**Background**

We are a young survey company. Wind-farm and harbour crews want to map the seabed from small boats, without a towed cable. They need an untethered, torpedo-shaped autonomous underwater vehicle. The first units must be with users this season; after that we build twelve a year.

**Goals**

- Work to 600 m in salt or fresh water.
- Run 21 h at 4 kn, and reach 7.5 kn.
- Carry forward-looking and side-scan sonar, bottom-tracking navigation and an acoustic link, with radio and satellite contact at the surface.
- Take 20 kg of customer payload, and give the payload section 1 kW at 24 V for 5 h.
- Heel less than 20° when starting from rest at rated thrust, payload aboard.
- After a leak alarm, loss of the main supply, a computer failure or a dive too deep, come up unaided and stay findable for 10 days.
- Stay safe to handle on deck when power is lost.

**Constraints**

- Hull diameter 324 mm, to suit the crews' cradles.
- Stowed whole, with everything fitted, in 5.2 × 0.9 × 0.9 m.
- At most 350 kg ready to dive.
- Lifted level from a spreader bar whose two hooks can be set 1.6 to 2.1 m apart.
- 48 V main supply, 3.4 kW at full load, charged by the crews' 30 A chargers without opening a dry section.
- Parts and labour at most €220,000 a vehicle; tooling at most €20,000 in all.
- The maker is a general marine engineering firm with welding, plastics, machining, foundry, composites, sheet-metal, printing, rubber and electronics work, and the usual subcontractors for forging, extrusion, heat treatment and plating.

**Design reasoning**

### What 600 m and 21 hours ask for

- **Pressure:** 1,025 × 9.81 × 600 = 6 MPa. On a 324 mm end that is 495 kN.
- **Cruise:** I assume a drag coefficient of 0.006 on 4.5 m² of skin. At 4 kn (2.06 m/s) that gives 59 N, or about 240 W at the shaft at 50 % efficiency.
- **Dash:** at 7.5 kn (3.86 m/s) it gives 206 N, or 1.6 kW at the shaft.
- **Energy:** four 24 V, 100 Ah modules hold 9.6 kWh. Over 21 h that is 457 W, so about 215 W remains for electronics and losses.
- **Hoisting:** with a factor of 2 and the centre of mass nearer the front eye, that eye takes 3.4 kN. Eyes and bands must bear four times the still load, 6.8 kN, by calculation, and 3.4 kN in a pull test.

### Dry ends, wet middle

From the bow: a flooded nose for the sonars, a dry payload section, a dry battery section, a flooded middle, a dry control section, and the tail.

| Choice | Taken | Alternative | Why it loses |
|---|---|---|---|
| Battery layout | Two modules on a deck, two under it | Four in a row | 726 mm longer: 5.33 m, over the 5.2 m limit |
| Pressure wall | Aluminium 7075-T6 | Stainless steel of equal collapse pressure | At least 117 kg against 63 kg; taking out all 36 kg of ballast would not make up the extra 54 kg |
| Middle section | Flooded | Dry | Weight, Doppler log and hatches would need large openings in a pressure wall |
| Thruster | Oil-filled at sea pressure | Dry motor | The sea would push a 25 mm shaft in with 2.9 kN, and the seal would hold all 6 MPa |
| Tail cone | Sand casting | Milled from solid | A 330 × 615 mm billet weighs 148 kg, mostly chips; the cost aim rules it out |
| Weight release | Permanent magnet, cancelled by a pulse | Electromagnet | It lets go on deck when power fails |

### Tubes that must not buckle

At 6 MPa the 10 mm battery tube sees only 6 × 324 / 20 = 97 MPa, so buckling decides. With 890 mm between the spigots it collapses at about 12 MPa. The two shorter tubes have 9.5 mm walls.

Each bulkhead has a 10 mm flange between the tube ends, which takes the axial load, and a spigot each way. Two O-rings seal each dry side. The tube's mouth is 309 mm, so the rings pass the screw holes untouched before they enter the 306 mm bore.

The middle tube is phenolic laminate wound with carbon fibre. Glass-fibre collars at its ends keep the carbon from making a cell with the aluminium.

### Staying upright

Propeller torque heels the hull, so the battery and payload decks lie 16 mm below the axis. The lower modules' corners then reach radius 149.5 mm in a 152 mm bore. With a payload hung under its deck, I estimate the centre of gravity 14.5 mm below that of buoyancy. The greatest righting moment is 311 × 9.81 × 0.0145 = 44 N·m, and the rated 10 N·m heels it 13°. A payload standing as high as the deck makes that 18°.

The payload replaces 20 kg of ballast: six plates and their bar. For fresh water, one plate from each end and the four trim weights come out.

### Four fins, one cartridge

Each fin is a fixed stabiliser with a flap behind it. Separate motors let the fins correct heel under way; linked pairs could not.

At 7.5 kn, with a force coefficient of 1, a flap of 0.026 m² takes 200 N. Acting at mid-chord, 33 mm behind the hinge, that needs 6.6 N·m plus seal friction. The motor gives 0.11 × 156 × 0.72 = 12 N·m, and the gearbox is rated at 15. The upper 6202 bearing carries about 1.15 kN. The shaft sees about 70 MPa where its flat begins, against 350 MPa for cold-drawn bar; notch and fatigue must still be worked out. A floating sleeve on two squares keeps bending out of the gearbox.

### Thruster

The 48 V motor drives the shaft directly. It gives 10 N·m at 1,800 rpm, or 1.9 kW, against the 1.6 kW needed. Two angular-contact bearings take thrust both ways. The end shield is the wall to the dry tail: 58 kN on sixteen M5 screws is about 250 MPa in each. The guard ring clears the blade tips by 15 mm, its struts by 6 mm.

### Coming home

A 9.5 kg cast-iron weight hangs on a hook under the centre of buoyancy; dropping it gains 8 kg of lift. The weight, four 30 N springs and the hook's own spring pull the magnet with just under 90 N of its 200 N. An emergency board with its own battery sends the release pulse. A water switch in the magnet's lead blocks it in air.

### Materials and processes at twelve a year

| Pieces | Material | Process | What it asks of the shape |
|---|---|---|---|
| Pressure tubes | 7075-T6 | Sawn from true tube, ends bored | Plain wall, detail at the ends only |
| Bulkheads | 7075-T6 | Milled | Open from both sides |
| Middle tube, collars | Phenolic laminate | Sawn, milled | Bonded laps |
| Tail cone | A356 | Sand-cast, seats milled | One core, 4 mm inner fillets |
| Nose dome; ring | LDPE; HDPE | Rotationally moulded; milled | Even wall; plain tube |
| Fins, propeller, mast, hatches | PA12 | Powder-printed | No tooling; steel sleeves and threaded inserts in the stabilisers, a bush in the propeller |
| Eyes, bands, guard struts | Stainless 316 | Laser-cut, bands rolled | Flat outlines |
| Decks | 6061-T6 | Laser-cut, tapped | 10 mm plate |
| Cartridges, thruster housing, end shield | 7075-T6 | Turned | Round steps |
| Fin and propeller shafts | Stainless 316 | Turned, ground | Seats ground in one holding |
| Rack frames | HDPE | Milled | Steel sleeves under screws |
| Foam | Rigid foam | Routed | Blocks cut from slabs |
| Drop weight; ballast plates | Cast iron; S235 | Sand-cast; laser-cut | 3° draft; flat |

Bought: batteries, motors, gearboxes, bearings, seals, sonars, navigation units, drives, connectors and computers.

### Cables, assembly and service

Power runs along port and data along starboard, through connectors in the bulkheads. Trunk cables have slack for a joint to open 130 mm, so a hand reaches the plugs. The key switch and charge socket sit in a hatch on the flooded middle.

Each rack stands on its bulkhead and is tested before its tube slides over. Sections join from bow to stern, the tail arrives with thruster and fin cartridges fitted, and the nose closes last, after the vacuum leak test.

### Check against the brief

- **600 m:** missed until the foam is changed, and then to be tested. The longest tube has a factor of 2, but the foam works at its 6 MPa rating with no margin. For depth the weight drops only at 620 m, or 6.2 MPa, so a foam rated higher must go in; it is heavier, so lift, trim and heel need new sums. Each tail casting needs a 7.5 MPa proof test. A bulkhead's 20 mm web, if hinged at its rim, sees 1.24 × 6 × (136 / 20)² = 344 MPa; what the port holes add must be calculated.
- **21 h at 4 kn; 7.5 kn:** 21 h missed by the sum below, 7.5 kn to be tested; both rest on the drag estimate. The ratings of the sonars, modem, radio, navigation, computer, Ethernet switch and fans add up to 244 W against the 215 W left, so 21 h also needs some of them idle part of the time. The computer must switch the radio off under water and hold the modem to a quarter of the time, which isn't in the model yet: 244 − 15 − 45 = 184 W, or 204 W at 90 % conversion. That leaves 11 W for the fin drives, contactors and boards, whose draw must still be measured. But a motor and drive of 90 % efficiency lose 27 W more, so the sonars must idle too, or the battery must grow.
- **Sensors and links:** met. The hull hides the acoustic head up to 6–10° above level astern.
- **20 kg payload:** missed until it is worked out again with the heavier foam, as no forward ballast is left to make up its lost lift. With the present foam the sea carries all 20 kg, in exchange for ballast. The payload hangs from six M6 holes in its deck, 200 mm apart along it and 184 mm across. In fresh water the present limit is about 17 kg, because the forward ballast is already out. The full 20 kg there needs 3 kg more lift forward, in a longer nose; will 17 kg do for the buyer?
- **1 kW for 5 h:** the energy suffices, but the cooling is missed. At 90 % conversion it takes 5.6 kWh and leaves 0.8 kW for the rest. The built-in sonars and modem draw up to 165 W of it. A customer's payload has its own outlet on the converter, which reaches down through the deck. Nearly all the power ends as heat: even at 25 W/m²K, brisk for one fan, the air stands 1,100 / (25 × 0.57) = 77 K above the sea. Payload and converter need a metal path to the tube's wall.
- **Heel under 20°:** to be tested with the heavier foam and a payload aboard. The estimate is a steady 13 to 18°, if the payload's centre lies no higher than its deck; 18° leaves little room. Full torque at once would swing the hull nearly twice as far, so from rest the drive builds it up over 20 s. With some 7 kg·m² of hull and water against 32 N·m, a roll takes about 3 s; the swing past the steady heel is then at most 3 / (π × 20) = 5 %, which makes 18° into 19°.
- **Coming up unaided:** to be tested. About 9.5 kg of lift covers a leak caught early, not a flooded section; how fast a leak it can outrun from 600 m must be worked out. If the main supply fails while the emergency battery is flat, the weight stays aboard. So the emergency board tests that battery under load at key-on, and keeps the thruster off if it is weak.
- **10 days findable:** to be tested; 259 Wh at about 0.8 W, plus the board's own draw, gives some 12 days.
- **Safe on deck without power:** met; the permanent magnet holds the weight.
- **324 mm hull:** met for the tube itself; underneath, the keel strips stand 10 mm proud and the rear bands' lugs 22 mm, so the cradles must bear clear of them; do the crews' do so?
- **Stowage:** met, 4.6 × 0.71 × 0.78 m.
- **350 kg:** met; 300 kg nominal, 311 kg by the estimate ready to dive.
- **Level lift:** missed until the strength is worked out. The eyes are 1.87 m apart, which suits the bar. The centre of mass lies 0.1 m ahead of their middle, so the hooks must be set that much off centre, if the crews' bar allows it. But an upward pull peels the bands off the hull beside their lugs. At 6.8 kN on an eye each band end lifts 1.7 kN; if it peels 10°, it pulls 1.7 / sin 10° = 9.8 kN. The true angle, and what the lug bends and M6 bolts then bear, must be calculated.
- **48 V, 3.4 kW:** met at the main fuse, 23 A forward and 54 A aft, or 77 A through 100 A. But at 48 V that is 3.7 kW, so the computer must hold the load to 3.4 kW. Aft, 45 + 9 = 54 A through a 60 A fuse and 60 A connectors, and the thruster's 45 A through its own 50 A fuse, leave little for a low battery; all of these must be sized again.
- **Charging:** missed until the fuse is changed; the socket takes 30 A, but the charge fuse is 30 A too and needs to be larger.
- **Salt and fresh water:** to be tested in a tank; spare lift is only 1.5 kg in the sea.
- **Twelve a year:** met; no process here needs more volume. First units this season: not shown until suppliers give delivery times.
- **Cost and tooling:** not costed. The cast cone, printed parts and stock tube serve both aims, but both must be priced.

### Open points

Not yet in the model that follows:

- **Hold up its release:** lifting strength, foam, payload cooling, energy for 21 h, bulkhead webs, fin-shaft fatigue, the leak it can outrun, fuses and power connectors, the 3.4 kW limit, cost, and fresh-water lift unless 17 kg will do.

design.py (build123d, millimetres) builds the pieces and their assembly, and ends with product, the parts list, where each made piece names the folder of its shop programs. Its other words: bodies: what moves as one, the first standing still; joins: how the copies of a body hold; joints: a tree, each at 0 in the pose drawn; stops: copies that meet at the end of a range; couples: gears, screws, belts and cables; followers: pushed along until they touch; springs: their two ends; cables: drawn only; order: each copy with the way it comes from, and how far; show: about six seconds of the product at work; comes_out: pulls right out; yearly: how many are made in a year; spec: the ratings, loads, sizes and flows of such a product; drives: what moves each axis; tools: tool points with their payload; balances: it walks, flies, swims or balances; unit: two parts of one bought reducer or screw. Part 1 of 4:

FILE: design.py
"""Survey AUV, 324 mm x 4.6 m. Pieces are drawn in the hull's frame: x is the station aft of the nose tip, -y is port, z counts from the hull axis."""

import functools
import math
from dataclasses import dataclass

from build123d import *


# ---------------------------------------------------------------- sizes

# Hull
HULL_D, WALL = 324, 10  # the longest span collapses at 12 MPa, twice the working pressure
HULL_R = HULL_D / 2
BORE_R = HULL_R - WALL
SHORT_TUBES, SHORT_WALL = ("Payload tube", "Control tube"), 9.5  # they collapse at 19 and 14 MPa; what they save lies in the bilge
DOME_L, DOME_ARCS = 415, ((56, 35), (171, 25), (494, 15))  # radius and turn of each arc from the tip; a last one runs out to the rim
DOME_WALL, DOME_LAP, DOME_SEAT_D, DOME_INSERT, NOSE_WALL = 6, 30, 310.2, (6, 5), 12
BULKHEAD_X = (550, 1150, 2140, 3040)  # nose, payload, battery and wet section each end at one
TAIL_X = 3810
SEAT_D, SEAT_PLAY, SEAT_L = 306, 0.1, 47  # section joint, H8/f7
RELIEF_D, RELIEF_L = 309, 17  # the mouth, in which the O-rings pass the screw holes untouched
SPIGOT_L, FLANGE_W, WEB_T, WEB_FILLET = 45, 10, 20, 3
RING_R, LIP_R, RING_L = 136, 144, 24  # inside a spigot: under its screws, under its O-rings
RAMP = math.sqrt(3)  # length to rise of a 30 degree lead-in
LEAD_R, EDGE = 1, 0.5
LEAD_L = LEAD_R * RAMP
JOINT_RING = (300.5, 3.53)  # AS568-277, stretched 3 % and squeezed 22 %
GROOVE_W, GROOVE_AT = 4.8, (23, 33)  # ISO 3601-2; from the shoulder
JOINT_SCREW_AT, JOINT_CLOCKS = 11, range(30, 360, 60)  # flush and painted over
PIN_D, PIN_L, PIN_R = 4, 55, (HULL_D + RELIEF_D) / 4  # clocking pin: it enters before the rings grip
PRY_NOTCH, PRY_CLOCKS = (16, 3), (15, 195)  # for two levers that part a joint
PORTS = {  # M16 x 1.5
    "top port": (-38, 84), "top": (0, 92), "top starboard": (38, 84), "power": (-90, 35), "data": (90, 35), "low port": (-42, -70), "low": (0, -84), "low starboard": (42, -70)}
DRAINS, VENTS, FLOOD_X = (20, (180, 200)), (12, (350,)), (435, 463)  # size and clocks in the nose ring: the nose fills or empties in 15 s
DOME_DRAIN, DOME_DRAIN_AT = (10, (190, 350)), (374, 161)  # for what stands ahead of the ring's lap: station, radius
VENT_D, VENT_AT = 6, 48  # where the air leaves the wet section, from each joint and halfway
ISOLATOR_L, ISOLATOR_LAP, ISOLATOR_LAP_D, ISOLATOR_BOND = 65, 38, 314, 0.1  # the glass-fibre ends of the carbon tube
KEEL_X, KEEL_W, KEEL_H, KEEL_CHAMFER, KEEL_GAP = (645, 2100), 20, 10, 5, 1

# Lifting eyes and bands
EYE_X, BAND_PITCH, BAND_W, BAND_T, BAND_BEND = (1448, 3317), 444, 35, 2.5, 3
EYE_T, EYE_H, EYE_SHOULDER, EYE_HOLE, EYE_HOLE_Z = 6, 106, 44, (124, 64), 51
EYE_FLANK = ((54, 95), (96, 66), (142, 49), (195, EYE_SHOULDER))
LUG_H, LUG_BOLT_Z, BELLY_LUG_H, BELLY_BOLT_Z, BELLY_GAP, DRAW_GAP = 42, (16, 32), 22, 13, 3, 0.7
PAD_T = 8
BAND_EDGE, EYE_EDGE = 0.4, 1  # a chamfer on the bands' cut edges and a round on the eye plate's, for hands and slings
LINER_T, LINER_SQUEEZE = 3, 0.7  # at full depth the hull gives 0.2 of it back
BAND_R = HULL_R + LINER_T - LINER_SQUEEZE

# Mast and deck fittings
MAST_X, MAST_SEAT_Z, MAST_FOOT, MAST_FOOT_Z = 2575, 159, (170, 62), 180
MAST_COLUMN, MAST_HEAD, MAST_HEAD_Z, MAST_HEAD_AFT = (100, 42), (176, 60), (356, 394), 30
MAST_SPIGOT_D, MAST_BORE_D, MAST_SCREWS, MAST_PLUG_Z = 40, 28.2, (116, 34), 171
MAST_DUCT = (25, 7)  # for the beacon's lead, behind the antenna: reach from the bore's axis, width
BEACON_D, BEACON_H = 54, 30
SWITCH_X, CHARGE_X, GLAND_X, FITTING_SEAT_Z = 2243, 2290, 2825, 160
HATCH, HATCH_Z, HATCH_PLAY, HATCH_SCREW_Z = (170, 104, 15), 150, 0.4, 155  # flush and painted over
HATCH_X, PILLARS = {"Fore hatch": 2303, "Aft hatch": 2878}, ((-60, 40), (60, -40))  # the pillars from a hatch's middle

# Tail
SKIN = ((TAIL_X, HULL_R), (4120, 138), (4490, 48))  # one arc over cone and thruster
THRUSTER_X, CONE_WALL = 4380, (14.5, 9.5)  # the wall thins toward the tip
FIN_X, FIN_CLOCKS, FIN_TRAVEL, FIN_STOP = 4040, (0, 90, 180, 270), 30, 35
# Fin sections: height, leading edge and trailing edge from the hinge, thickness
STABILISER = ((152, -164, -50, 24), (351, -116, -31, 19))
FLAP = ((120, -48, 108, 25), (338, -27, 98, 18))
FLAP_ROOT = ((-60, 157), (41, 148), (120, 135))
TIP_T, TIP_X, TIP_W, TIP_SCREW_X = 6, (-118, 116), (22, 32), (-78, -43)
STAY_X, STAY_SEAT_Z, STAY_WINDOW = (-93, -62), 170, (22, 18)
LIMITER, LIMITER_FLANGE = (6.4, 8), (12.5, 1)  # steel sleeve under a screw that bears on plastic
LIMITER_ROOM = LIMITER_FLANGE[0] + 0.5
DECK_LIMITER = (5.4, 7)
PLINTH, PLINTH_CORNER, PLINTH_PLAY = (-108, 120, 26), 6, 0.3  # middle, length and width of the stabiliser's seat
AXIS_Z = STABILISER[1][0] + TIP_T

# Fin cartridge, as heights from the hull axis
CARTRIDGE_D, CARTRIDGE_FLANGE_D, CARTRIDGE_PLAY, PLATE_PLAY = 56, 80, 0.1, 0.06
CARTRIDGE_Z, CARTRIDGE_SEAT_Z, CARTRIDGE_TOP_Z, SEAL_BOSS = 101, 138, 146, (30, 150)
CARTRIDGE_SCREW_R, PLATE_SCREW_R, GEARBOX_SCREW_R = 33, 24.5, 18
CARTRIDGE_RING, CARTRIDGE_GROOVE = (51.1, 3), (128, 4)
CARTRIDGE_NECK = (sum(CARTRIDGE_GROOVE), 5, 55.7)  # start, length, diameter: relieved where the sea squeezes the cone's bore oval
FIN_BEARING, FIN_BEARING_Z = (15, 35, 11), (103, 126)  # 6202: 200 N on the flap's tip takes half its static rating
LIP_SEAL = (15, 24, 5)
ENCODER_RING, ENCODER_HEAD_D, COLLAR_Z = (19, 24, 4.5), 6, 119
STOP_PIN_Z, STOP_PIN_D, STOP_PIN_L, STOP_PIN_REACH = 122.5, 5, 24, 22
STOP_SLOT, LEAD_GROOVE = (26, 6), (8, 6)
GEARBOX_D, GEARBOX_Z, FIN_MOTOR_Z, GEARBOX_PILOT_D, FIN_RATIO = 42, (41, 89), 23, 22, 156
MOTOR_THREAD = (30, 0.5, 4)  # by which the motor screws into its gearbox: size, pitch, length
COUPLING_D, COUPLING_Z, SQUARE, SQUARE_PLAY, SQUARE_L, OUTPUT_D = 21, (91.6, 102.6), 11, 0.08, 5.4, 14
STOCK_D, STOCK_Z, STOCK_FLAT, FLAP_SCREW_Z = 14, (153, 270), 4.5, 215
FIN_BOSS_D, FIN_BOSS_Z, RIB_W, RIB_Z, CAST_FILLET = 94, 118, 44, 130, 4

# Thruster, as stations
HOUSING_X, HOUSING_D, THRUSTER_SEAT_D, THRUSTER_SEAT_X, THRUSTER_PLAY = 4240, 130, 132, 4335, 0.08
THRUSTER_RING, THRUSTER_GROOVE_X, THRUSTER_GROOVE_W = (127.1, 3), (4340, 4349), 4
THRUSTER_RELIEF_D, THRUSTER_RELIEF_L = 135, 20  # in which the O-rings pass the screw holes
THRUSTER_SCREW_X, THRUSTER_SCREW_Z, OIL_X, OIL_SEAT_Z = 4369, 75, 4451, 50
COMPENSATOR, COMPENSATOR_X, COMPENSATOR_Z, COMPENSATOR_CLOCKS = (58, 23), 4418, 38, (180, 270)  # the two give 50 mL; heat and depth take 19 of them
ANODE, TAIL_ANODE_X, TAIL_ANODE_Z, TAIL_ANODE_CLOCKS = (40, 15), 4404, 58, (0, 90)
STATOR_D, STATOR_BORE, STATOR_X, ROTOR_D, ROTOR_X = 110, 66, (4262, 4356), 64, (4272, 4346)
THRUST_BEARING, THRUST_X = (25, 52, 15), 4381  # 7205 B, back to back
FRONT_BEARING, FRONT_BEARING_X = (20, 47, 14), 4238  # 6204
SEAL_D, SEAL_NOSE_D, SEAL_PILOT_X = 58, 53, 4460  # the oil ports open round the gland's nose
SEAL_FLANGE, SEAL_SCREW_R = (92, 8), 37
SEAL_RING, SEAL_GROOVE = (54, 2.5), (4475, 3.4)  # the groove's middle and width
SHIELD_T, SHIELD_HUB, SHIELD_FLOOR, SHIELD_SCREW_R, SHIELD_SCREWS = 14, (48, 46), 12, 60, 16  # the screws hold 58 kN, at 250 MPa
SHIELD_RING, SHIELD_GROOVE = (105.1, 3), (HOUSING_X + 4, 4)
SHIELD_PORT_R, LEAD_GLAND, RESOLVER_GLAND = 40, (20, 20, 24, 25), (12, 12, 17, 18)  # thread, stem, hexagon, height
HUB_PORT_R = 10.5  # bleed plug and resolver gland, side by side in the floor of the shield's hub
RESOLVER = (37, 21, 0.3)  # size 15: outside, rotor, air gap
SHAFT_X, RESOLVER_SEAT_D, ROTOR_SEAT_D, LOCK_THREAD_X, PROP_SEAT_D = (4216, 4599), 12, 22, 4368, 20
KEY_W, KEY_DEPTH, ROTOR_KEY, PROP_KEY = 6, 3.5, (4310, 40), (4544, 40)  # DIN 6885 A 6 x 6: middle, length

# Propeller and guard
HUB_X, HUB_D, BLADES, PROP_PITCH, PROP_CLOCK = (4520, 4572), (58, 46), 4, 190, 65
BLADE_X = 4550
BLADE = ((20, 32, 10), (40, 40, 8), (60, 54, 6), (78, 56, 4.5), (91, 42, 3.2), (98, 22, 2.4), (100, 8, 1.8))  # radius, chord, thickness
BUSH_D, BUSH_FLANGE, BUSH_PROUD, WASHER = 32, (36, 10), 0.1, (17, 40, 6)  # the flange is a hexagon; washer DIN 7349
GUARD_D, GUARD_T, GUARD_X = 236, 3, (4550, 4600)
GUARD_COLLAR, STRUT_T = (90, 44, 16), 4  # outside, bore, length

# Racks
POST_R, POST_CLOCKS, POST_D, POST_L = 122, (0, 120, 240), 16, 46
KEEL_POST_CLOCKS = (155, 205)  # beside a trim bar, whose push they take to the bulkhead
FRAME_D, FRAME_T, FRAME_WINDOW_R, FRAME_BAR, FRAME_SLOT, FRAME_CLEAR = 302, 15, 112, 30, 3, 55
DECK_W, DECK_T, DECK_SCREW_Y, PROBE_R = 210, 10, (-80, 0, 80), 130
DECK_DROP, LOW_DECKS = 16, ("Payload deck", "Battery deck")  # batteries and payload lie as low as the bore lets them, against the propeller's torque
PROBE_SOCKET = (124, 135)  # radius and clock, in a frame
NOSE_DECK = ((140, 95), (160, DECK_W / 2))  # station, half width
BLOCKS, BLOCK_D, WELL_W, TUNNEL_W, LANE_D, KEEL_SLOT = 8, 298, 108, 142, 24, 14
NOSE_BLOCK_L, NOSE_FOAM_TOP, NOSE_FOAM_BOTTOM, TROUGH_W = 107, 100, -130, 140  # under the transducer's head, over the drains
FLOAT_W, FLOAT_SIDE = 120, ((105, -40), (135, -34), (259, -34), (259, -DECK_T / 2), (371, -DECK_T / 2), (371, -140), (300, -132), (230, -119), (180, -105), (135, -88), (105, -72))
ARCH_X, ARCH_R, ARCH_WAY, ARCH_CROWN_W = 186, 122, (152, 34), 156
FOAM_GRIP, FOAM_WASHER, FOAM_WELL_D, CHEEK_SCREW_Y = 60, (6.4, 18, 1.6), 20, 91  # washer DIN 9021
NOSE_FOAM = {  # on (1) or under (-1) the deck, and its screws
    "Nose arch": (1, ((233, -93), (233, 93))), "Upper nose block": (1, ((400, 50), (450, -50))),
    "Nose float": (-1, ((280, 38), (345, -38))), "Lower nose block": (-1, ((400, -50), (450, 50)))}
RISER_H = 35  # lifts the transducer's head over the foam
MODULE, MODULE_HOLES, MODULE_END_H = (355, 151, 108), (335, 130), 101  # VDA 355
MODULE_X, MODULE_STAGGER = (1513, 1876), 14
TRIM, TRIM_COUNT, TRIM_SCREW_PITCH, TRIM_STUD_L = (100, 80, 6), 2, 70, 70  # under each hatch; the studs take eight
TRIM_BAR, PROBE_NOTCH, BAR_SCREWS = (80, 20), (45, 24), ((-26, -127), (26, -127))  # its middle lies as low as the leak probes
TRIM_BAR_WAIST = 36  # brings the payload section's ballast to 20 kg
BALLAST_PLATE, STACKS = (186, 160, 12), {"Payload deck": ((755, 955), 3), "Control deck": ((3620,), 3)}  # stations, plates in each
PAYLOAD_FIXING = (665, 865, 1065), 92  # the M6 holes from which a payload hangs: stations, distance to each side
SPACER_H, BOARD_T, BOARD_INSET, BOARD_CORNER, EAR_L, EAR_T, PLUG = 8, 1.6, 5, 3, 12, 3, (14, 10)
NOSE_ANODE = (347, 55)

# In the belly
LOG_X, LOG_D, LOG_EAR, LOG_TURN = 2840, 114, 66, 45
BELLY_ANODE_X, BELLY_ANODE_Z = 2425, -155

# Drop weight, flush with the belly and under the centre of buoyancy
BALLAST_X, WEIGHT, WEIGHT_TOP_Z, WEIGHT_PART_Z, WEIGHT_DRAFT, WEIGHT_PLAY = 2303, (172, 136, 20), -98, -144, 3, 3
BRACKET, BRACKET_CORNER, CLEVIS, LATCH_T, LATCH_PLAY = (170, 110, 10), 10, (24, 25, 39), 8, 0.4
PIVOT, PIVOT_D, LATCH_TRAVEL, ARM_H = (8, -46), 8, 22, 12
MAGNET_X, MAGNET_D, MAGNET_H, MAGNET_SEAT, KEEPER_T = -63, 35, 25, 5, 5
SPRING_X, SPRING_D, SPRING_WIRE, SPRING_FREE, SPRING_SEAT = -30, 19, 2, 57, 4
GUIDES, GUIDE_D, GUIDE_TIP, GUIDE_HEAD, WEIGHT_SLACK = (124, 84), 14, (8, 5), (18, 2), 1  # tips this short can't wedge in their holes
EJECTOR_WIRE, EJECTOR_FREE = 1.4, 123  # 30 N each
CASSETTE_SCREWS, LOADING_X = ((-30, 32), (30, -32)), 50
EYE_BOLT = (18, 14, 4)  # DIN 580 M8: height of the ring's centre, ring radius, bar radius

# Screws: pitch, clearance hole, cap head diameter
METRIC = {3: (0.5, 3.4, 5.5), 4: (0.7, 4.5, 7), 5: (0.8, 5.5, 8.5), 6: (1, 6.6, 10), 8: (1.25, 9, 13), 12: (1.75, 13.5, 18), 16: (2, 17.5, 24)}
BEARING_GRIP = 0.02  # N7 seats in aluminium
BEARING_SLIP = 0.02  # the H7 seat of a floating bearing
BOND_GAP = 0.04  # for retaining compound
CENTRE = (2, 3.5)  # 60 degree centre hole: radius, depth
SUNK = 0.3  # how far a countersunk head lies under its face

UP, DOWN = (Align.CENTER, Align.CENTER, Align.MIN), (Align.CENTER, Align.CENTER, Align.MAX)
ALONG_X = (0, 90, 0)


# ---------------------------------------------------------------- places and features


def aft(x, y=0, z=0):
    return Pos(x, y, z) * Rot(0, 90, 0)


def fore(x, y=0, z=0):
    return Pos(x, y, z) * Rot(0, -90, 0)


def under(x, y, z):
    return Pos(x, y, z) * Rot(180, 0, 0)


def port(x, y, z):
    return Pos(x, y, z) * Rot(90, 0, 0)


def starboard(x, y, z):
    return Pos(x, y, z) * Rot(-90, 0, 0)


def radial(x, clock, r):
    """A place that faces out from the hull axis. Clock 0 is up, 90 is port."""
    return Pos(x, 0, 0) * Rot(clock, 0, 0) * Pos(0, 0, r)


def polar(r, clock):
    """y and z at that radius and clock."""
    return -r * math.sin(math.radians(clock)), r * math.cos(math.radians(clock))


def cross(r, start=45):
    """Four points on a circle."""
    return [polar(r, start + 90 * k) for k in range(4)]


def corners(length, width):
    return [(i * length / 2, j * width / 2) for i in (-1, 1) for j in (-1, 1)]


def skin_r(x):
    """The radius of the tail at a station."""
    centre, radius = skin_arc()
    return centre.Y + math.sqrt(radius**2 - (x - centre.X) ** 2)


@functools.cache
def skin_arc():
    arc = Edge.make_three_point_arc(*SKIN)
    return arc.arc_center, arc.radius


def stepped(start, steps, edge=0.5, inside=False):
    """(station, radius) along a shaft, or a bore, of steps (diameter, to). Edges that stand out are chamfered."""
    way, points = (1 if inside else -1), []
    for k, (d, to) in enumerate(steps):
        before, after = (way * (steps[j][0] - d) / 2 if 0 <= j < len(steps) else math.inf for j in (k - 1, k + 1))
        first, last = (min(edge, drop / 2) if drop > 0.5 else 0 for drop in (before, after))
        points += [(start, d / 2 + way * first), (start + first, d / 2)] if first else [(start, d / 2)]
        points += [(to - last, d / 2), (to, d / 2 + way * last)] if last else [(to, d / 2)]
        start = to
    return points


def outline(points, plane=Plane.XY):
    with BuildSketch(plane) as sketch:
        with BuildLine():
            Polyline(*points, close=True)
        make_face()
    return sketch.sketch


def turned(outer, inner=None, axis=Axis.X):
    """Revolves what lies between two (station, radius) lines, in the piece being built."""
    inner = inner or [(outer[0][0], 0), (outer[-1][0], 0)]
    revolve(outline(outer + inner[::-1], Plane.XY if axis == Axis.X else Plane.ZX), axis)


def groove(start, width, root_d, axis=Axis.X, deep=10):
    ring = [(start, root_d / 2), (start + width, root_d / 2), (start + width, root_d / 2 + deep), (start, root_d / 2 + deep)]
    revolve(outline(ring, Plane.XY if axis == Axis.X else Plane.ZX), axis, mode=Mode.SUBTRACT)


@dataclass
class Holes:
    """Like holes. Each place lies on the surface, its z pointing out of the work. A thread is drawn at its major diameter."""

    places: list
    d: float
    depth: float
    through: bool = False
    pitch: float = 0
    sink: float = 0
    counter: tuple = ()
    reamed: bool = False

    @property
    def drill_d(self):
        return round(self.d - self.pitch, 1)

    @property
    def drill_depth(self):
        return self.depth + (0 if self.through else 2 * self.pitch)

    def profile(self):
        r, core = self.d / 2, self.drill_d / 2
        if self.sink:
            mouth = [(1, self.sink / 2 + 1), (r - self.sink / 2, r)]
        elif self.counter:
            mouth = [(0.5, self.counter[0] / 2), (-self.counter[1], self.counter[0] / 2), (-self.counter[1], r)]
        else:
            mouth = [(0.5, r)]
        if self.through:
            return [(mouth[0][0], 0), *mouth, (-self.depth - 0.5, r), (-self.depth - 0.5, 0)]
        run_out = [(-self.depth, core), (-self.drill_depth, core)] if self.pitch else []
        return [(mouth[0][0], 0), *mouth, (-self.depth, r), *run_out, (-self.drill_depth - 0.6 * core, 0)]


def tapped(m, places, depth, through=False, pitch=None, counter=()):
    return Holes(places, m, depth, through, pitch or METRIC[m][0], counter=counter)


def clearance(m, places, depth, sunk=False, counter=()):
    return Holes(places, METRIC[m][1], depth, True, sink=2.24 * m + 2 * SUNK if sunk else 0, counter=counter)


def drill(*patterns):
    """Cuts the holes in the piece being built."""
    for holes in patterns:
        bit = Solid.revolve(outline(holes.profile(), Plane.ZX).face(), 360, Axis.Z)
        with Locations(*holes.places):
            add(bit, mode=Mode.SUBTRACT)


def slot(length, width, plane):
    with BuildSketch(plane) as sketch:
        SlotOverall(length, width)
    return sketch.sketch


# ---------------------------------------------------------------- hull

SPIGOT_R, LAND_R = (SEAT_D - SEAT_PLAY) / 2, RELIEF_D / 2 - SEAT_PLAY
SPIGOT = [(0, LAND_R), (RELIEF_L - 1, LAND_R), (RELIEF_L - 1, SPIGOT_R), (SPIGOT_L - LEAD_L, SPIGOT_R), (SPIGOT_L, SPIGOT_R - LEAD_R)]  # from its shoulder
TUBES = {  # first and last station
    "Nose ring": (DOME_L - DOME_LAP, BULKHEAD_X[0] - FLANGE_W / 2),
    "Payload tube": (BULKHEAD_X[0] + FLANGE_W / 2, BULKHEAD_X[1] - FLANGE_W / 2),
    "Battery tube": (BULKHEAD_X[1] + FLANGE_W / 2, BULKHEAD_X[2] - FLANGE_W / 2),
    "Wet tube": (BULKHEAD_X[2] + FLANGE_W / 2, BULKHEAD_X[3] - FLANGE_W / 2),
    "Control tube": (BULKHEAD_X[3] + FLANGE_W / 2, TAIL_X),
}
DRY_TUBES = ("Payload tube", "Battery tube", "Control tube")
DOME_SCREW_X = DOME_L - DOME_LAP / 2
NOSE_BORE_R, NOSE_BORE_L = HULL_R - NOSE_WALL, 70


def screw_ring(x, r=HULL_R, clocks=JOINT_CLOCKS):
    return [radial(x, clock, r) for clock in clocks]


def dome_line(inset=0):
    """Tangent arcs from the nose's tip to its rim, that far under its skin."""
    with BuildLine() as line:
        start, heading = (inset, 0), (0, 1)
        for radius, turn in DOME_ARCS:
            arc = JernArc(start, heading, radius - inset, -turn)
            start, heading = arc @ 1, arc % 1
        TangentArc(start, (DOME_L, HULL_R - inset), tangent=heading)
    return line.edges()


DOME_HOLES = [clearance(5, screw_ring(DOME_SCREW_X, HULL_R - 0.3), DOME_WALL + 1, sunk=True), Holes(screw_ring(*DOME_DRAIN_AT, DOME_DRAIN[1]), DOME_DRAIN[0], DOME_WALL + 1, True)]
DOME_INSERT_HOLES = Holes(screw_ring(DOME_SCREW_X, DOME_SEAT_D / 2), DOME_INSERT[0], DOME_SEAT_D / 2 - NOSE_BORE_R, True)


def make_nose_dome():
    """Free-flooding, and a window for the sonars behind it: sound passes low-density polyethylene up to 48 degrees off square."""
    with BuildPart() as dome:
        with BuildSketch(Plane.XZ):
            with BuildLine():
                add(dome_line() + dome_line(DOME_WALL))
                Line((0, 0), (DOME_WALL, 0))
                Line((DOME_L, HULL_R), (DOME_L, HULL_R - DOME_WALL))
            make_face()
        revolve(axis=Axis.X)
        drill(*DOME_HOLES)
    return dome.part


def bore_r(name):
    return HULL_R - SHORT_WALL if name in SHORT_TUBES else BORE_R


def seat_line(end, way, bore=BORE_R):
    """The mouth and the sealing bore in a tube's end, with a ramp at each step; way points into the tube."""
    mouth, seat = RELIEF_D / 2, SEAT_D / 2
    line = [(0, mouth + EDGE), (EDGE, mouth), (RELIEF_L, mouth), (RELIEF_L + (mouth - seat) * RAMP, seat), (SEAT_L, seat), (SEAT_L + (seat - bore) * RAMP, bore)]
    return [(end + way * at, r) for at, r in line]


def joint_holes(*joints):
    """For the screws and the clocking pin of tube ends (station, way into the tube)."""
    return [
        clearance(6, [p for x, way in joints for p in screw_ring(x + way * JOINT_SCREW_AT)], WALL, sunk=True),
        Holes([(fore if way > 0 else aft)(x, 0, PIN_R) for x, way in joints], PIN_D + 0.2, (PIN_L - FLANGE_W) / 2 + 1),
    ]


def tube_holes(name):
    start, end = TUBES[name]
    if name != "Nose ring":
        return joint_holes((start, 1), (end, -1))
    flood = [Holes([p for x in FLOOD_X for p in screw_ring(x, clocks=clocks)], d, NOSE_WALL + 0.5, True) for d, clocks in (DRAINS, VENTS)]
    return [*joint_holes((end, -1)), DOME_INSERT_HOLES, *flood]


def vents(*stations):
    return Holes([radial(x, 0, HULL_R) for x in stations], VENT_D, WALL + 0.5, True)


def hull_tube(name):
    """Of tube that comes bored and turned true. The vacuum of the leak test draws a dry joint home."""
    start, end = TUBES[name]
    turned([(start, HULL_R), (end, HULL_R)], seat_line(start, 1, bore_r(name)) + seat_line(end, -1, bore_r(name))[::-1])
    drill(*tube_holes(name))
    with Locations(*[radial(x, clock, PIN_R) for x in (start, end) for clock in PRY_CLOCKS]):
        Box(2 * PRY_NOTCH[1], PRY_NOTCH[0], WALL, mode=Mode.SUBTRACT)


def make_nose_ring():
    start, end = TUBES["Nose ring"]
    lap = DOME_SEAT_D / 2
    bore = [(start, NOSE_BORE_R), (end - NOSE_BORE_L, NOSE_BORE_R), (end - NOSE_BORE_L, BORE_R), *seat_line(end, -1)[::-1]]
    with BuildPart() as ring:
        turned([(start, lap - LEAD_R), (start + LEAD_L, lap), (DOME_L, lap), (DOME_L, HULL_R), (end, HULL_R)], bore)
        drill(*tube_holes("Nose ring"))
    return ring.part


def make_payload_tube():
    with BuildPart() as tube:
        hull_tube("Payload tube")
    return tube.part


def make_battery_tube():
    with BuildPart() as tube:
        hull_tube("Battery tube")
    return tube.part


def make_control_tube():
    with BuildPart() as tube:
        hull_tube("Control tube")
    return tube.part


MAST_HOLES = tapped(5, [Pos(MAST_X + x, y, MAST_SEAT_Z) for x, y in corners(*MAST_SCREWS)], 9, through=True)


def belly_windows():
    """The openings for the drop weight, the anode and the Doppler log with its ears."""
    with BuildSketch(Plane.XY.offset(-HULL_R)) as windows:
        with Locations((LOG_X, 0)):
            Circle(LOG_D / 2 + 1.5)
            SlotOverall(2 * LOG_EAR + 24, 24, rotation=LOG_TURN)
        fillet(windows.vertices().filter_by(lambda v: math.hypot(v.X - LOG_X, v.Y) < LOG_EAR - 1 and abs(v.Y) > 1), 4)
        with Locations((BELLY_ANODE_X, 0)):
            Circle(ANODE[0] / 2 + 1)
        with Locations((BALLAST_X, 0)):
            RectangleRounded(WEIGHT[0] + 2 * WEIGHT_PLAY, WEIGHT[1] + 2 * WEIGHT_PLAY, WEIGHT[2] + WEIGHT_PLAY)
    return windows.sketch


def hatch_outline(x, play=0):
    with BuildSketch(Plane((x, 0, HULL_R))) as opening:
        RectangleRounded(HATCH[0] + 2 * play, HATCH[1] + 2 * play, HATCH[2] + play)
    return opening.sketch


ISOLATOR_RIM, SOCKET_R = ISOLATOR_L - ISOLATOR_LAP, ISOLATOR_LAP_D / 2 + ISOLATOR_BOND
ISOLATOR_HOLES = [*joint_holes((0, 1)), vents(VENT_AT)]
CARBON_X = (TUBES["Wet tube"][0] + ISOLATOR_RIM, TUBES["Wet tube"][1] - ISOLATOR_RIM)
WET_VENTS = vents(TUBES["Wet tube"][0] + VENT_AT, MAST_X + MAST_FOOT[0] / 2 + 20, TUBES["Wet tube"][1] - VENT_AT)


def make_isolating_collar():
    """Bonded into each end of the carbon tube. It alone meets the bulkhead, the joint screws and the pin, so the carbon makes no cell with the aluminium."""
    lap = ISOLATOR_LAP_D / 2
    with BuildPart() as collar:
        turned([(0, HULL_R), (ISOLATOR_RIM, HULL_R), (ISOLATOR_RIM, lap), (ISOLATOR_L - LEAD_L, lap), (ISOLATOR_L, lap - LEAD_R)], [*seat_line(0, 1), (ISOLATOR_L, BORE_R)])
        drill(*ISOLATOR_HOLES)
    return collar.part


def make_wet_tube():
    """The free-flooding middle section."""
    start, end = CARBON_X
    socket = [(0, SOCKET_R + EDGE), (EDGE, SOCKET_R), (ISOLATOR_LAP + EDGE, SOCKET_R), (ISOLATOR_LAP + EDGE, BORE_R)]
    with BuildPart() as tube:
        turned([(start, HULL_R), (end, HULL_R)], [(start + at, r) for at, r in socket] + [(end - at, r) for at, r in socket[::-1]])
        extrude(slot(MAST_FOOT[0] + 1, MAST_FOOT[1] + 1, Plane((MAST_X, 0, MAST_SEAT_Z))), 5, mode=Mode.SUBTRACT)
        with Locations((MAST_X, 0, HULL_R)):
            Cylinder(MAST_SPIGOT_D / 2 + 0.3, 20, align=DOWN, mode=Mode.SUBTRACT)
        for x in HATCH_X.values():
            extrude(hatch_outline(x, HATCH_PLAY), -30, mode=Mode.SUBTRACT)
        extrude(belly_windows(), 40, mode=Mode.SUBTRACT)
        drill(MAST_HOLES, WET_VENTS)
    return tube.part


HATCH_FITTINGS = {"Fore hatch": ((SWITCH_X, 24, 40), (CHARGE_X, 24, 36)), "Aft hatch": ((GLAND_X, 16, 24),)}  # station, thread, spot face


def hatch_holes(name):
    return clearance(6, [Pos(HATCH_X[name] + x, y, HATCH_SCREW_Z) for x, y in PILLARS], HATCH_SCREW_Z - HATCH_Z, sunk=True)


def hatch(name):
    """Stands on two pillars. Under it lie a stack of trim weights, a vacuum port and the plugs of a bulkhead."""
    screws = hatch_holes(name)
    extrude(hatch_outline(HATCH_X[name]), HATCH_Z - HULL_R)
    with Locations((HATCH_X[name], 0, 0)):
        Cylinder(HULL_R, 2 * HATCH[0], rotation=(180, 90, 0), mode=Mode.INTERSECT)
    for x, thread_d, seat_d in HATCH_FITTINGS[name]:
        with Locations((x, 0, FITTING_SEAT_Z)):
            Cylinder(seat_d / 2, 5, align=UP, mode=Mode.SUBTRACT)
            Cylinder(thread_d / 2 + 0.3, FITTING_SEAT_Z - HATCH_Z, align=DOWN, mode=Mode.SUBTRACT)
    with Locations(*screws.places):
        Cylinder(screws.sink / 2, 10, align=UP, mode=Mode.SUBTRACT)
    drill(screws)


def make_fore_hatch():
    with BuildPart() as cover:
        hatch("Fore hatch")
    return cover.part


def make_aft_hatch():
    with BuildPart() as cover:
        hatch("Aft hatch")
    return cover.part


BULKHEAD_END = FLANGE_W / 2 + SPIGOT_L
BULKHEAD_HOLES = {
    "ports": tapped(16, [aft(WEB_T / 2, y, z) for y, z in PORTS.values()], WEB_T, through=True, pitch=1.5),
    "aft posts": tapped(6, [aft(WEB_T / 2, *polar(POST_R, clock)) for clock in POST_CLOCKS + KEEL_POST_CLOCKS], 12),
    "fore posts": tapped(6, [fore(-WEB_T / 2, *polar(POST_R, clock + 180)) for clock in POST_CLOCKS], 12),
    "aft bonding": tapped(6, [aft(WEB_T / 2, POST_R)], 12),
    "fore bonding": tapped(6, [fore(-WEB_T / 2, -POST_R)], 12),
    "pin": Holes([aft(FLANGE_W / 2, 0, PIN_R)], PIN_D, FLANGE_W, True, reamed=True),
    "screws": tapped(6, [p for way in (-1, 1) for p in screw_ring(way * (FLANGE_W / 2 + JOINT_SCREW_AT), LAND_R)], 10.5),
}


def make_bulkhead():
    """A spigot to each side; the flange between the tubes carries the sea's axial load."""
    half = [(FLANGE_W / 2, HULL_R), *((FLANGE_W / 2 + at, r) for at, r in SPIGOT)]
    half += [(BULKHEAD_END, LIP_R), (RING_L, LIP_R), (RING_L, RING_R), (WEB_T / 2, RING_R), (WEB_T / 2, 0)]
    with BuildPart() as bulkhead:
        with BuildSketch() as section:
            add(outline(half + [(-x, r) for x, r in half[::-1]]))
            fillet(section.vertices().filter_by(lambda v: (round(abs(v.X)), round(v.Y)) in ((RING_L, LIP_R), (WEB_T / 2, RING_R))), WEB_FILLET)
        revolve(axis=Axis.X)
        for at in GROOVE_AT:
            groove(FLANGE_W / 2 + at, GROOVE_W, JOINT_RING[0])
            groove(-FLANGE_W / 2 - at - GROOVE_W, GROOVE_W, JOINT_RING[0])
        drill(*BULKHEAD_HOLES.values())
    return bulkhead.part


BAND_X = [[x + way * BAND_PITCH / 2 for way in (-1, 1)] for x in EYE_X]
KEEL_NOTCH = (BAND_W + 2, BAND_R + BAND_T + 0.5 - HULL_R)
KEELS = {"Fore keel strip": (KEEL_X[0], BULKHEAD_X[1] - KEEL_GAP / 2), "Keel strip": (BULKHEAD_X[1] + KEEL_GAP / 2, KEEL_X[1])}


def keel(name):
    """A rubbing strip, bonded on so that no screw enters the pressure wall; one length to each tube. The front bands pass under it."""
    start, end = KEELS[name]
    first, last = (KEEL_CHAMFER if x in KEEL_X else 1 for x in (start, end))
    side = [(start, 0), (end, 0), (end, last - KEEL_H), (end - last, -KEEL_H), (start + first, -KEEL_H), (start, first - KEEL_H)]
    extrude(outline(side, Plane.XZ), KEEL_W / 2, both=True)
    for x in (x for x in BAND_X[0] if start < x < end):
        with Locations((x, 0, 0)):
            Box(KEEL_NOTCH[0], KEEL_W, KEEL_NOTCH[1], align=DOWN, mode=Mode.SUBTRACT)


def make_fore_keel_strip():
    with BuildPart() as strip:
        keel("Fore keel strip")
    return strip.part


def make_keel_strip():
    with BuildPart() as strip:
        keel("Keel strip")
    return strip.part


# ---------------------------------------------------------------- lifting eyes

EYE_BOLTS = [(way * BAND_PITCH / 2, z) for way in (-1, 1) for z in LUG_BOLT_Z]
EYE_HOLES = [clearance(6, [Pos(x, z, EYE_T) for x, z in EYE_BOLTS], EYE_T)]


def eye_outline():
    half = (BAND_PITCH + BAND_W) / 2
    with BuildSketch() as plate:
        with BuildLine():
            flank = Spline((0, EYE_H), *EYE_FLANK, tangents=((1, 0), (1, 0)))
            Polyline(flank @ 1, (half, EYE_SHOULDER), (half, 0), (0, 0))
            mirror(about=Plane.YZ)
        make_face()
        fillet(plate.vertices().filter_by(lambda v: abs(v.X) > half - 1), 3)
        with Locations((0, EYE_HOLE_Z)):
            Ellipse(EYE_HOLE[0] / 2, EYE_HOLE[1] / 2, mode=Mode.SUBTRACT)
    return plate.sketch


def make_eye_plate():
    with BuildPart() as eye:
        extrude(eye_outline(), EYE_T)
        fillet(eye.faces().filter_by(Axis.Z).edges(), EYE_EDGE)
        drill(*EYE_HOLES)
    return eye.part


def lug_angle(gap):
    """How far round the hull from the seam a band leaves it, for a lug that stands gap off the middle."""
    return math.degrees(math.asin((gap + BAND_T + BAND_BEND) / (BAND_R + BAND_T + BAND_BEND)))


def lug_line(gap, high, side, top=1):
    """The mid-line of a band's end in (y, z): the lug's tip, its root, and where the bend meets the hull."""
    y, angle = side * (gap + BAND_T / 2), lug_angle(gap)
    root = (BAND_R + BAND_T + BAND_BEND) * math.cos(math.radians(angle))
    land = polar(BAND_R + BAND_T / 2, angle)
    return (y, top * (HULL_R + high)), (y, top * root), (-side * land[0], top * land[1])


def band(first, last, middle):
    """Sweeps the strip from one lug round the hull to the other."""
    with BuildLine(Plane.YZ) as path:
        for tip, root, land in (first, last):
            lug = Line(tip, root)
            TangentArc(root, land, tangent=lug % 1)
        ThreePointArc(first[2], middle, last[2])
    with BuildSketch(Plane((0, *first[0]))) as strip:
        Rectangle(BAND_W, BAND_T)
    swept = sweep(strip.sketch, path.wire())
    chamfer(swept.faces().filter_by(Axis.X).edges(), BAND_EDGE)


FRONT_GAP, REAR_GAP = EYE_T / 2 + DRAW_GAP, EYE_T / 2
FRONT_BAND_HOLES = [clearance(6, [face(0, side * (FRONT_GAP + BAND_T), HULL_R + z) for z in LUG_BOLT_Z for face, side in ((port, -1), (starboard, 1))], BAND_T)]
REAR_BAND_HOLES = [clearance(6, [*(port(0, -REAR_GAP - BAND_T, HULL_R + z) for z in LUG_BOLT_Z), port(0, -BELLY_GAP - BAND_T, -HULL_R - BELLY_BOLT_Z)], BAND_T)]


def make_front_band():
    """One strip; its bolts draw the lugs toward the eye plate."""
    with BuildPart() as strap:
        band(lug_line(FRONT_GAP, LUG_H, -1), lug_line(FRONT_GAP, LUG_H, 1), (0, -BAND_R - BAND_T / 2))
        drill(*FRONT_BAND_HOLES)
    return strap.part


def make_rear_band():
    """One half; a bolt under the belly draws two of them tight."""
    with BuildPart() as strap:
        band(lug_line(REAR_GAP, LUG_H, -1), lug_line(BELLY_GAP, BELLY_LUG_H, -1, top=-1), (-BAND_R - BAND_T / 2, 0))
        drill(*REAR_BAND_HOLES)
    return strap.part


def liner(first, last):
    """Ribbed rubber under a band, from one clock to another; it keeps the band's grip as the hull shrinks."""
    section = [(-BAND_W / 2, HULL_R), (BAND_W / 2, HULL_R), (BAND_W / 2, HULL_R + LINER_T), (-BAND_W / 2, HULL_R + LINER_T)]
    with BuildPart() as strip:
        revolve(outline(section, Plane.XZ.rotated((first, 0, 0))), Axis.X, last - first)
    return strip.part


PAD_FOOT = BAND_R + BAND_T - HULL_R
PADS = {"Lug pad": (LUG_H, LUG_BOLT_Z), "Belly pad": (BELLY_LUG_H, (BELLY_BOLT_Z,))}  # top and bolts, from the hull


def pad_holes(name):
    return clearance(6, [Pos(0, z, PAD_T) for z in PADS[name][1]], PAD_T)


def pad(name):
    """Backs a lug down into its bend, so that the band's pull can't straighten it."""
    with Locations((0, PAD_FOOT, 0)):
        block = Box(BAND_W, PADS[name][0] - PAD_FOOT, PAD_T, align=(Align.CENTER, Align.MIN, Align.MIN))
    fillet(block.edges().filter_by(Axis.X).group_by(Axis.Y)[0].sort_by(Axis.Z)[0], BAND_BEND)
    drill(pad_holes(name))


def make_lug_pad():
    with BuildPart() as block:
        pad("Lug pad")
    return block.part


def make_belly_pad():
    with BuildPart() as block:
        pad("Belly pad")
    return block.part


# ---------------------------------------------------------------- mast

MAST_SCREW_Z = MAST_FOOT_Z - 6
MAST_SOCKET = Holes([aft(MAST_FOOT[0] / 2, 0, MAST_PLUG_Z)], 12.2, MAST_FOOT[0] / 2, True)


def make_mast():
    """A streamlined radome in which the antenna is potted."""
    with BuildPart() as mast:
        extrude(slot(*MAST_FOOT, Plane.XY.offset(MAST_SEAT_Z)), MAST_FOOT_Z - MAST_SEAT_Z)
        fillet(mast.edges().group_by(Axis.Z)[-1], 5)
        extrude(slot(*MAST_HEAD, Plane((MAST_HEAD_AFT, 0, MAST_HEAD_Z[0]))), MAST_HEAD_Z[1] - MAST_HEAD_Z[0])
        fillet(mast.edges().filter_by_position(Axis.Z, MAST_HEAD_Z[0] - 0.1, MAST_HEAD_Z[0] + 0.1), 7)
        fillet(mast.edges().group_by(Axis.Z)[-1], 8)
        with BuildSketch(Plane.XY.offset(MAST_FOOT_Z - 1)):
            Ellipse(MAST_COLUMN[0] / 2, MAST_COLUMN[1] / 2)
        extrude(amount=MAST_HEAD_Z[0] - MAST_FOOT_Z + 8)
        with Locations((0, 0, MAST_SEAT_Z)):
            Cylinder(MAST_SPIGOT_D / 2, 9, align=DOWN)
        chamfer(mast.edges().group_by(Axis.Z)[0], 1)
        Cylinder(MAST_BORE_D / 2, MAST_HEAD_Z[1], align=UP, mode=Mode.SUBTRACT)
        extrude(slot(*MAST_DUCT, Plane((MAST_DUCT[0] / 2, 0, MAST_PLUG_Z))), MAST_HEAD_Z[1] - MAST_PLUG_Z, mode=Mode.SUBTRACT)
        drill(MAST_SOCKET, clearance(5, [Pos(x, y, MAST_FOOT_Z) for x, y in corners(*MAST_SCREWS)], MAST_FOOT_Z - MAST_SEAT_Z, counter=(9.5, MAST_FOOT_Z - MAST_SCREW_Z)))
    return mast.part


# ---------------------------------------------------------------- fins: the hinge is z, the hull axis is x


def foil(z, nose, tail, thick, fullness):
    """A symmetric section, thickest at that share of its chord. Its trailing edge is blunt in proportion to the thickness if that share is half or more, else thin."""
    crest = nose + (tail - nose) * fullness
    edge = 0.8 if fullness < 0.5 else 0.42 * thick
    front = [(crest - (crest - nose) * math.cos(math.radians(a)), thick / 2 * math.sin(math.radians(a))) for a in (20, 45, 70, 90)]
    back = [(crest + (tail - crest) * f, thick / 2 - (thick / 2 - edge) * f**1.7) for f in (0.3, 0.65, 1)]
    side = front + back
    with BuildSketch(Plane.XY.offset(z)) as section:
        with BuildLine():
            skin = Spline(*[(x, -y) for x, y in side[::-1]], (nose, 0), *side)
            Line(skin @ 1, skin @ 0)
        make_face()
    return section.sketch


def plinth(play=0):
    middle, length, width = PLINTH
    with BuildSketch(Plane((middle, 0, STABILISER[0][0]))) as seat:
        RectangleRounded(length + 2 * play, width + 2 * play, PLINTH_CORNER + play)
    return seat.sketch


STAY_HOLES = Holes([Pos(x, 0, STABILISER[1][0]) for x in STAY_X], LIMITER[1] + 0.2, STABILISER[1][0] - STABILISER[0][0], True, counter=(LIMITER_ROOM, STABILISER[1][0] - STAY_SEAT_Z))
INSERT = (5, 8)  # heat-set, M4
INSERT_HOLES = Holes([Pos(x, 0, STABILISER[1][0]) for x in TIP_SCREW_X], INSERT[0], INSERT[1] + 3)


def make_stabiliser():
    """The fixed fin. Its two stay screws go in from the tip; the front one shows in a window."""
    root = STABILISER[0][0]
    middle, length, width = PLINTH
    with BuildPart() as fin:
        extrude(plinth(), 12)
        flush = [(x, skin_r(FIN_X + x)) for x in (middle - length / 2 - 1, middle + length / 2 + 1)]
        extrude(outline([*flush, (flush[1][0], root + 20), (flush[0][0], root + 20)], Plane.XZ), width, both=True, mode=Mode.SUBTRACT)
        loft([foil(*row, 0.55) for row in STABILISER])
        with Locations((STAY_X[0], 0, STAY_SEAT_Z)):
            Box(STAY_WINDOW[0], width, STAY_WINDOW[1], align=UP, mode=Mode.SUBTRACT)
        drill(STAY_HOLES, INSERT_HOLES)
    return fin.part


FLAP_HOLE = clearance(4, [port(0, -11, FLAP_SCREW_Z)], 6, sunk=True)


def make_flap():
    with BuildPart() as flap:
        loft([foil(*row, 0.3) for row in FLAP])
        extrude(outline([*FLAP_ROOT, (FLAP_ROOT[-1][0], 100), (FLAP_ROOT[0][0], 100)], Plane.XZ), 20, both=True, mode=Mode.SUBTRACT)
        with Locations((0, 0, SEAL_BOSS[1] + 1.5)):
            Cylinder(SEAL_BOSS[0] / 2 + 1, 10, align=DOWN, mode=Mode.SUBTRACT)
        with Locations((0, 0, STOCK_Z[0] + 4)):
            Cylinder(FIN_BEARING[0] / 2 + 0.5, 10, align=DOWN, mode=Mode.SUBTRACT)
        with BuildSketch(Plane.XY.offset(STOCK_Z[0])):
            Circle(STOCK_D / 2 + 0.1)
            split(bisect_by=Plane.YZ.offset(STOCK_FLAT + 0.1), keep=Keep.BOTTOM)
        extrude(amount=STOCK_Z[1] - STOCK_Z[0], mode=Mode.SUBTRACT)
        drill(FLAP_HOLE)
    return flap.part


TIP_HOLES = [clearance(4, [Pos(x, 0, TIP_T) for x in TIP_SCREW_X], TIP_T, sunk=True)]


def make_tip_plate():
    """Trails over the flap and fends off lines."""
    (nose, tail), (narrow, wide) = TIP_X, TIP_W
    with BuildPart() as plate:
        with BuildSketch() as shape:
            add(outline([(nose, -narrow / 2), (tail, -wide / 2), (tail, wide / 2), (nose, narrow / 2)]))
            fillet(shape.vertices(), 9)
        extrude(amount=TIP_T)
        drill(*TIP_HOLES)
    return plate.part


# ---------------------------------------------------------------- tail cone

CONE_START, TAIL_PIN_L = TAIL_X - SPIGOT_L, 35
THRUSTER_RAMP_X, CARTRIDGE_SEAT_D = THRUSTER_X - THRUSTER_RELIEF_L, CARTRIDGE_FLANGE_D + 0.6
CONE_HOLES = {
    "joint": tapped(6, screw_ring(TAIL_X - JOINT_SCREW_AT, LAND_R), 10.5),
    "pin": Holes([fore(TAIL_X, 0, PIN_R)], PIN_D, TAIL_PIN_L - (PIN_L - FLANGE_W) / 2 + 1, reamed=True),
    "thruster": clearance(5, screw_ring(THRUSTER_SCREW_X, THRUSTER_SCREW_Z + 12, FIN_CLOCKS), THRUSTER_SCREW_Z + 12 - THRUSTER_RELIEF_D / 2, counter=(10, 12)),
}
FIN_SEATS = [radial(FIN_X, clock, 0) for clock in FIN_CLOCKS]
BETWEEN_FINS = Plane.XY.rotated((45, 0, 0))  # a section of the tail that meets no pocket
FIN_SEAT_HOLES = [  # as seen from one fin
    tapped(4, [Pos(x, y, CARTRIDGE_SEAT_Z) for x, y in cross(CARTRIDGE_SCREW_R)], 10),
    tapped(6, [Pos(x, 0, STABILISER[0][0]) for x in STAY_X], 14),
]


def skin_line(start, end, insets=(0, 0)):
    return [(x, skin_r(x) - inset) for x, inset in ((start, insets[0]), ((start + end) / 2, sum(insets) / 2), (end, insets[1]))]

def skin_rims(piece, places, d):
    """The edges in which round pockets of that size meet the tail's skin."""

    def on_rim(point):
        on_skin = abs(math.hypot(point.Y, point.Z) - skin_r(point.X)) < 0.01
        return on_skin and any(abs((point - place.position).cross(place.z_axis.direction).length - d / 2) < 0.01 for place in places)

    return [edge for edge in piece.edges() if on_rim(edge @ 0.5)]


def cone_room(start, end, stock=0):
    """The room inside the cone as its core leaves it: a rib under each stabiliser, a boss for each cartridge."""
    with BuildPart() as room:
        with BuildSketch():
            with BuildLine():
                wall = ThreePointArc(*skin_line(TAIL_X + 45, THRUSTER_SEAT_X - 30, CONE_WALL))
                seat_r = THRUSTER_SEAT_D / 2 - stock
                Polyline(wall @ 1, (THRUSTER_SEAT_X + 1.15 * stock, seat_r), (end, seat_r), (end, 0), (start, 0), (start, RING_R), (TAIL_X + 10, RING_R), wall @ 0)
            make_face()
        revolve(axis=Axis.X)
        with Locations(*[seat * Pos(0, 0, RIB_Z) for seat in FIN_SEATS]):
            Box(FIN_X - TAIL_X - 26, RIB_W, 40, align=(Align.MAX, Align.CENTER, Align.MIN), mode=Mode.SUBTRACT)
        with Locations(*[seat * Pos(0, 0, FIN_BOSS_Z) for seat in FIN_SEATS]):
            Cylinder(FIN_BOSS_D / 2, 50, align=UP, mode=Mode.SUBTRACT)
        roots = [edge for edge in room.edges() if edge.geom_type in (GeomType.BSPLINE, GeomType.HYPERBOLA)]
        steps = [edge for edge in room.edges().filter_by(GeomType.CIRCLE) if round(2 * edge.radius) == FIN_BOSS_D and edge.length < FIN_BOSS_D]
        fillet(roots + steps, CAST_FILLET)
    return room.part


def make_tail_cone():
    """One casting, dry inside: aged to T6, resin-impregnated and proved at 7.5 MPa."""
    room = cone_room(CONE_START - 1, THRUSTER_X + 1)
    with BuildPart() as cone:
        with BuildSketch(BETWEEN_FINS):
            with BuildLine():
                skin = ThreePointArc(*skin_line(TAIL_X, THRUSTER_X))
                Polyline(skin @ 1, (THRUSTER_X, 0), (CONE_START, 0), *[(TAIL_X - at, r) for at, r in SPIGOT[::-1]], skin @ 0)
            make_face()
        revolve(axis=Axis.X)
        add(room, mode=Mode.SUBTRACT)
        mouth, seat = THRUSTER_RELIEF_D / 2, THRUSTER_SEAT_D / 2
        relief = [(THRUSTER_RAMP_X - (mouth - seat) * RAMP, seat), (THRUSTER_RAMP_X, mouth), (THRUSTER_X - EDGE, mouth), (THRUSTER_X, mouth + EDGE)]
        revolve(outline([*relief, (THRUSTER_X, 0), (relief[0][0], 0)]), Axis.X, mode=Mode.SUBTRACT)
        for at in GROOVE_AT:
            groove(TAIL_X - at - GROOVE_W, GROOVE_W, JOINT_RING[0])
        for seat in FIN_SEATS:
            with Locations(seat * Pos(0, 0, CARTRIDGE_SEAT_Z)):
                Cylinder(CARTRIDGE_SEAT_D / 2, 30, align=UP, mode=Mode.SUBTRACT)
                Cylinder(CARTRIDGE_D / 2, 30, align=DOWN, mode=Mode.SUBTRACT)
                Cone(CARTRIDGE_D / 2, CARTRIDGE_D / 2 + LEAD_R, LEAD_L, align=DOWN, mode=Mode.SUBTRACT)
            extrude(seat * plinth(PLINTH_PLAY), 15, mode=Mode.SUBTRACT)
            drill(*[Holes([seat * p for p in holes.places], holes.d, holes.depth, pitch=holes.pitch) for holes in FIN_SEAT_HOLES])
        drill(*CONE_HOLES.values())
        screws = CONE_HOLES["thruster"]
        chamfer(skin_rims(cone, FIN_SEATS, CARTRIDGE_SEAT_D) + skin_rims(cone, screws.places, screws.counter[0]), EDGE)
    return cone.part


# ---------------------------------------------------------------- thruster and guard

HOUSING_END = SKIN[-1][0]
HOUSING_TIP = (HOUSING_END, SKIN[-1][1] - EDGE)  # where the skin's chamfer meets the end face
THRUST_END = THRUST_X + 2 * THRUST_BEARING[2]
HOUSING_SEAT_R, HOUSING_LAND_R = (THRUSTER_SEAT_D - THRUSTER_PLAY) / 2, THRUSTER_RELIEF_D / 2 - THRUSTER_PLAY
HOUSING_NECK = stepped(HOUSING_X, [(HOUSING_D, THRUSTER_SEAT_X)])[:2] + [(THRUSTER_SEAT_X - 3, HOUSING_D / 2), (THRUSTER_SEAT_X + 1, HOUSING_SEAT_R)]
HOUSING_NECK += [(THRUSTER_RAMP_X - 1, HOUSING_SEAT_R), (THRUSTER_RAMP_X + 2, HOUSING_LAND_R), (THRUSTER_X, HOUSING_LAND_R)]
HOUSING_BORE = stepped(HOUSING_X, [(STATOR_D, STATOR_X[1]), (60, THRUST_X - 4), (46, THRUST_X), (THRUST_BEARING[1], THRUST_END - 1), (SEAL_D, HOUSING_END)], 1, inside=True)[2:-2]
HOUSING_BORE = [(HOUSING_X, STATOR_D / 2 + LEAD_R), (HOUSING_X + LEAD_L, STATOR_D / 2), *HOUSING_BORE, (HOUSING_END - LEAD_L, SEAL_D / 2), (HOUSING_END, SEAL_D / 2 + LEAD_R)]
SHIELD_SCREW_YZ = [polar(SHIELD_SCREW_R, 360 * (k + 0.5) / SHIELD_SCREWS) for k in range(SHIELD_SCREWS)]
HOUSING_HOLES = [
    tapped(5, [fore(HOUSING_X, y, z) for y, z in SHIELD_SCREW_YZ], 13),
    tapped(5, [aft(HOUSING_END, y, z) for y, z in cross(SEAL_SCREW_R)], 14),
    tapped(5, screw_ring(THRUSTER_SCREW_X, HOUSING_LAND_R, FIN_CLOCKS), 10),
]
OIL_HOLE = tapped(12, [radial(OIL_X, 0, OIL_SEAT_Z + 15)], OIL_SEAT_Z + 15 - SEAL_D / 2 + 1, through=True, pitch=1.5, counter=(20, 15))
POCKETS = {  # size, and the holes in their floors
    "compensator": (COMPENSATOR[0] + 1, tapped(12, screw_ring(COMPENSATOR_X, COMPENSATOR_Z, COMPENSATOR_CLOCKS), COMPENSATOR_Z - SEAL_D / 2 + 1, through=True, pitch=1.5)),
    "anode": (ANODE[0] + 1, tapped(6, screw_ring(TAIL_ANODE_X, TAIL_ANODE_Z, TAIL_ANODE_CLOCKS), 11)),
}


def make_thruster_housing():
    """The tip of the tail."""
    with BuildPart() as housing:
        with BuildSketch(BETWEEN_FINS):
            with BuildLine():
                skin = ThreePointArc(*skin_line(THRUSTER_X, HOUSING_END - EDGE))
                Polyline(skin @ 1, HOUSING_TIP, *HOUSING_BORE[::-1], *HOUSING_NECK, skin @ 0)
            make_face()
        revolve(axis=Axis.X)
        for x in THRUSTER_GROOVE_X:
            groove(x, THRUSTER_GROOVE_W, THRUSTER_RING[0])
        for d, holes in POCKETS.values():
            with Locations(*holes.places):
                Cylinder(d / 2, 50, align=UP, mode=Mode.SUBTRACT)
            drill(holes)
            chamfer(skin_rims(housing, holes.places, d), EDGE)
        drill(*HOUSING_HOLES, OIL_HOLE)
        chamfer(skin_rims(housing, OIL_HOLE.places, OIL_HOLE.counter[0]), EDGE)
    return housing.part


def make_propeller():
    """Left-handed, of constant pitch."""
    with BuildPart() as blade:
        for r, chord, thick in BLADE:
            with BuildSketch(Plane((BLADE_X, 0, r))):
                Ellipse(chord / 2, thick / 2, rotation=math.degrees(math.atan2(2 * math.pi * r, PROP_PITCH)))
        loft()
    with BuildPart() as propeller:
        turned([(HUB_X[0], HUB_D[0] / 2), (BLADE_X, HUB_D[0] / 2 - 1), (HUB_X[1], HUB_D[1] / 2)])
        with Locations(*[Rot(360 / BLADES * k, 0, 0) for k in range(BLADES)]):
            add(blade.part)
        with Locations(aft(HUB_X[0])):
            Cylinder(BUSH_D / 2 + BUSH_PLAY, HUB_X[1] - HUB_X[0], align=UP, mode=Mode.SUBTRACT)
        extrude(BUSH_TURN * bush_flange(BUSH_PLAY), BUSH_FLANGE[1], mode=Mode.SUBTRACT)
    return propeller.part


BUSH_END, BUSH_PLAY, KEYWAY_R = HUB_X[1] + BUSH_PROUD, 0.1, PROP_SEAT_D / 2 + KEY_W - KEY_DEPTH + 0.3
BUSH_TURN = Rot(90, 0, 0)  # brings its keyway onto the key
BUSH_OUTSIDE = stepped(HUB_X[0], [(BUSH_FLANGE[0] + 6, HUB_X[0] + BUSH_FLANGE[1]), (BUSH_D, BUSH_END)])
BUSH_BORE = stepped(HUB_X[0], [(PROP_SEAT_D, BUSH_END)], inside=True)


def bush_flange(play=0):
    with BuildSketch(Plane.YZ.offset(HUB_X[0])) as flange:
        RegularPolygon(BUSH_FLANGE[0] / 2 + play, 6, major_radius=False)
    return flange.sketch


def make_hub_bush():
    """Bonded into the propeller. It takes the key, and passes the nut's clamp to the seal's sleeve, so that no plastic lies in either path."""
    with BuildPart() as bush:
        turned(BUSH_OUTSIDE, BUSH_BORE)
        extrude(bush_flange(), BUSH_END - HUB_X[0], mode=Mode.INTERSECT)
        with Locations((HUB_X[0], 0, 0)):
            Box(BUSH_END - HUB_X[0], KEYWAY_R, KEY_W, align=(Align.MIN, Align.MIN, Align.CENTER), mode=Mode.SUBTRACT)
    return bush.part


COLLAR_X = (HOUSING_END + SEAL_FLANGE[1], HOUSING_END + SEAL_FLANGE[1] + GUARD_COLLAR[2])
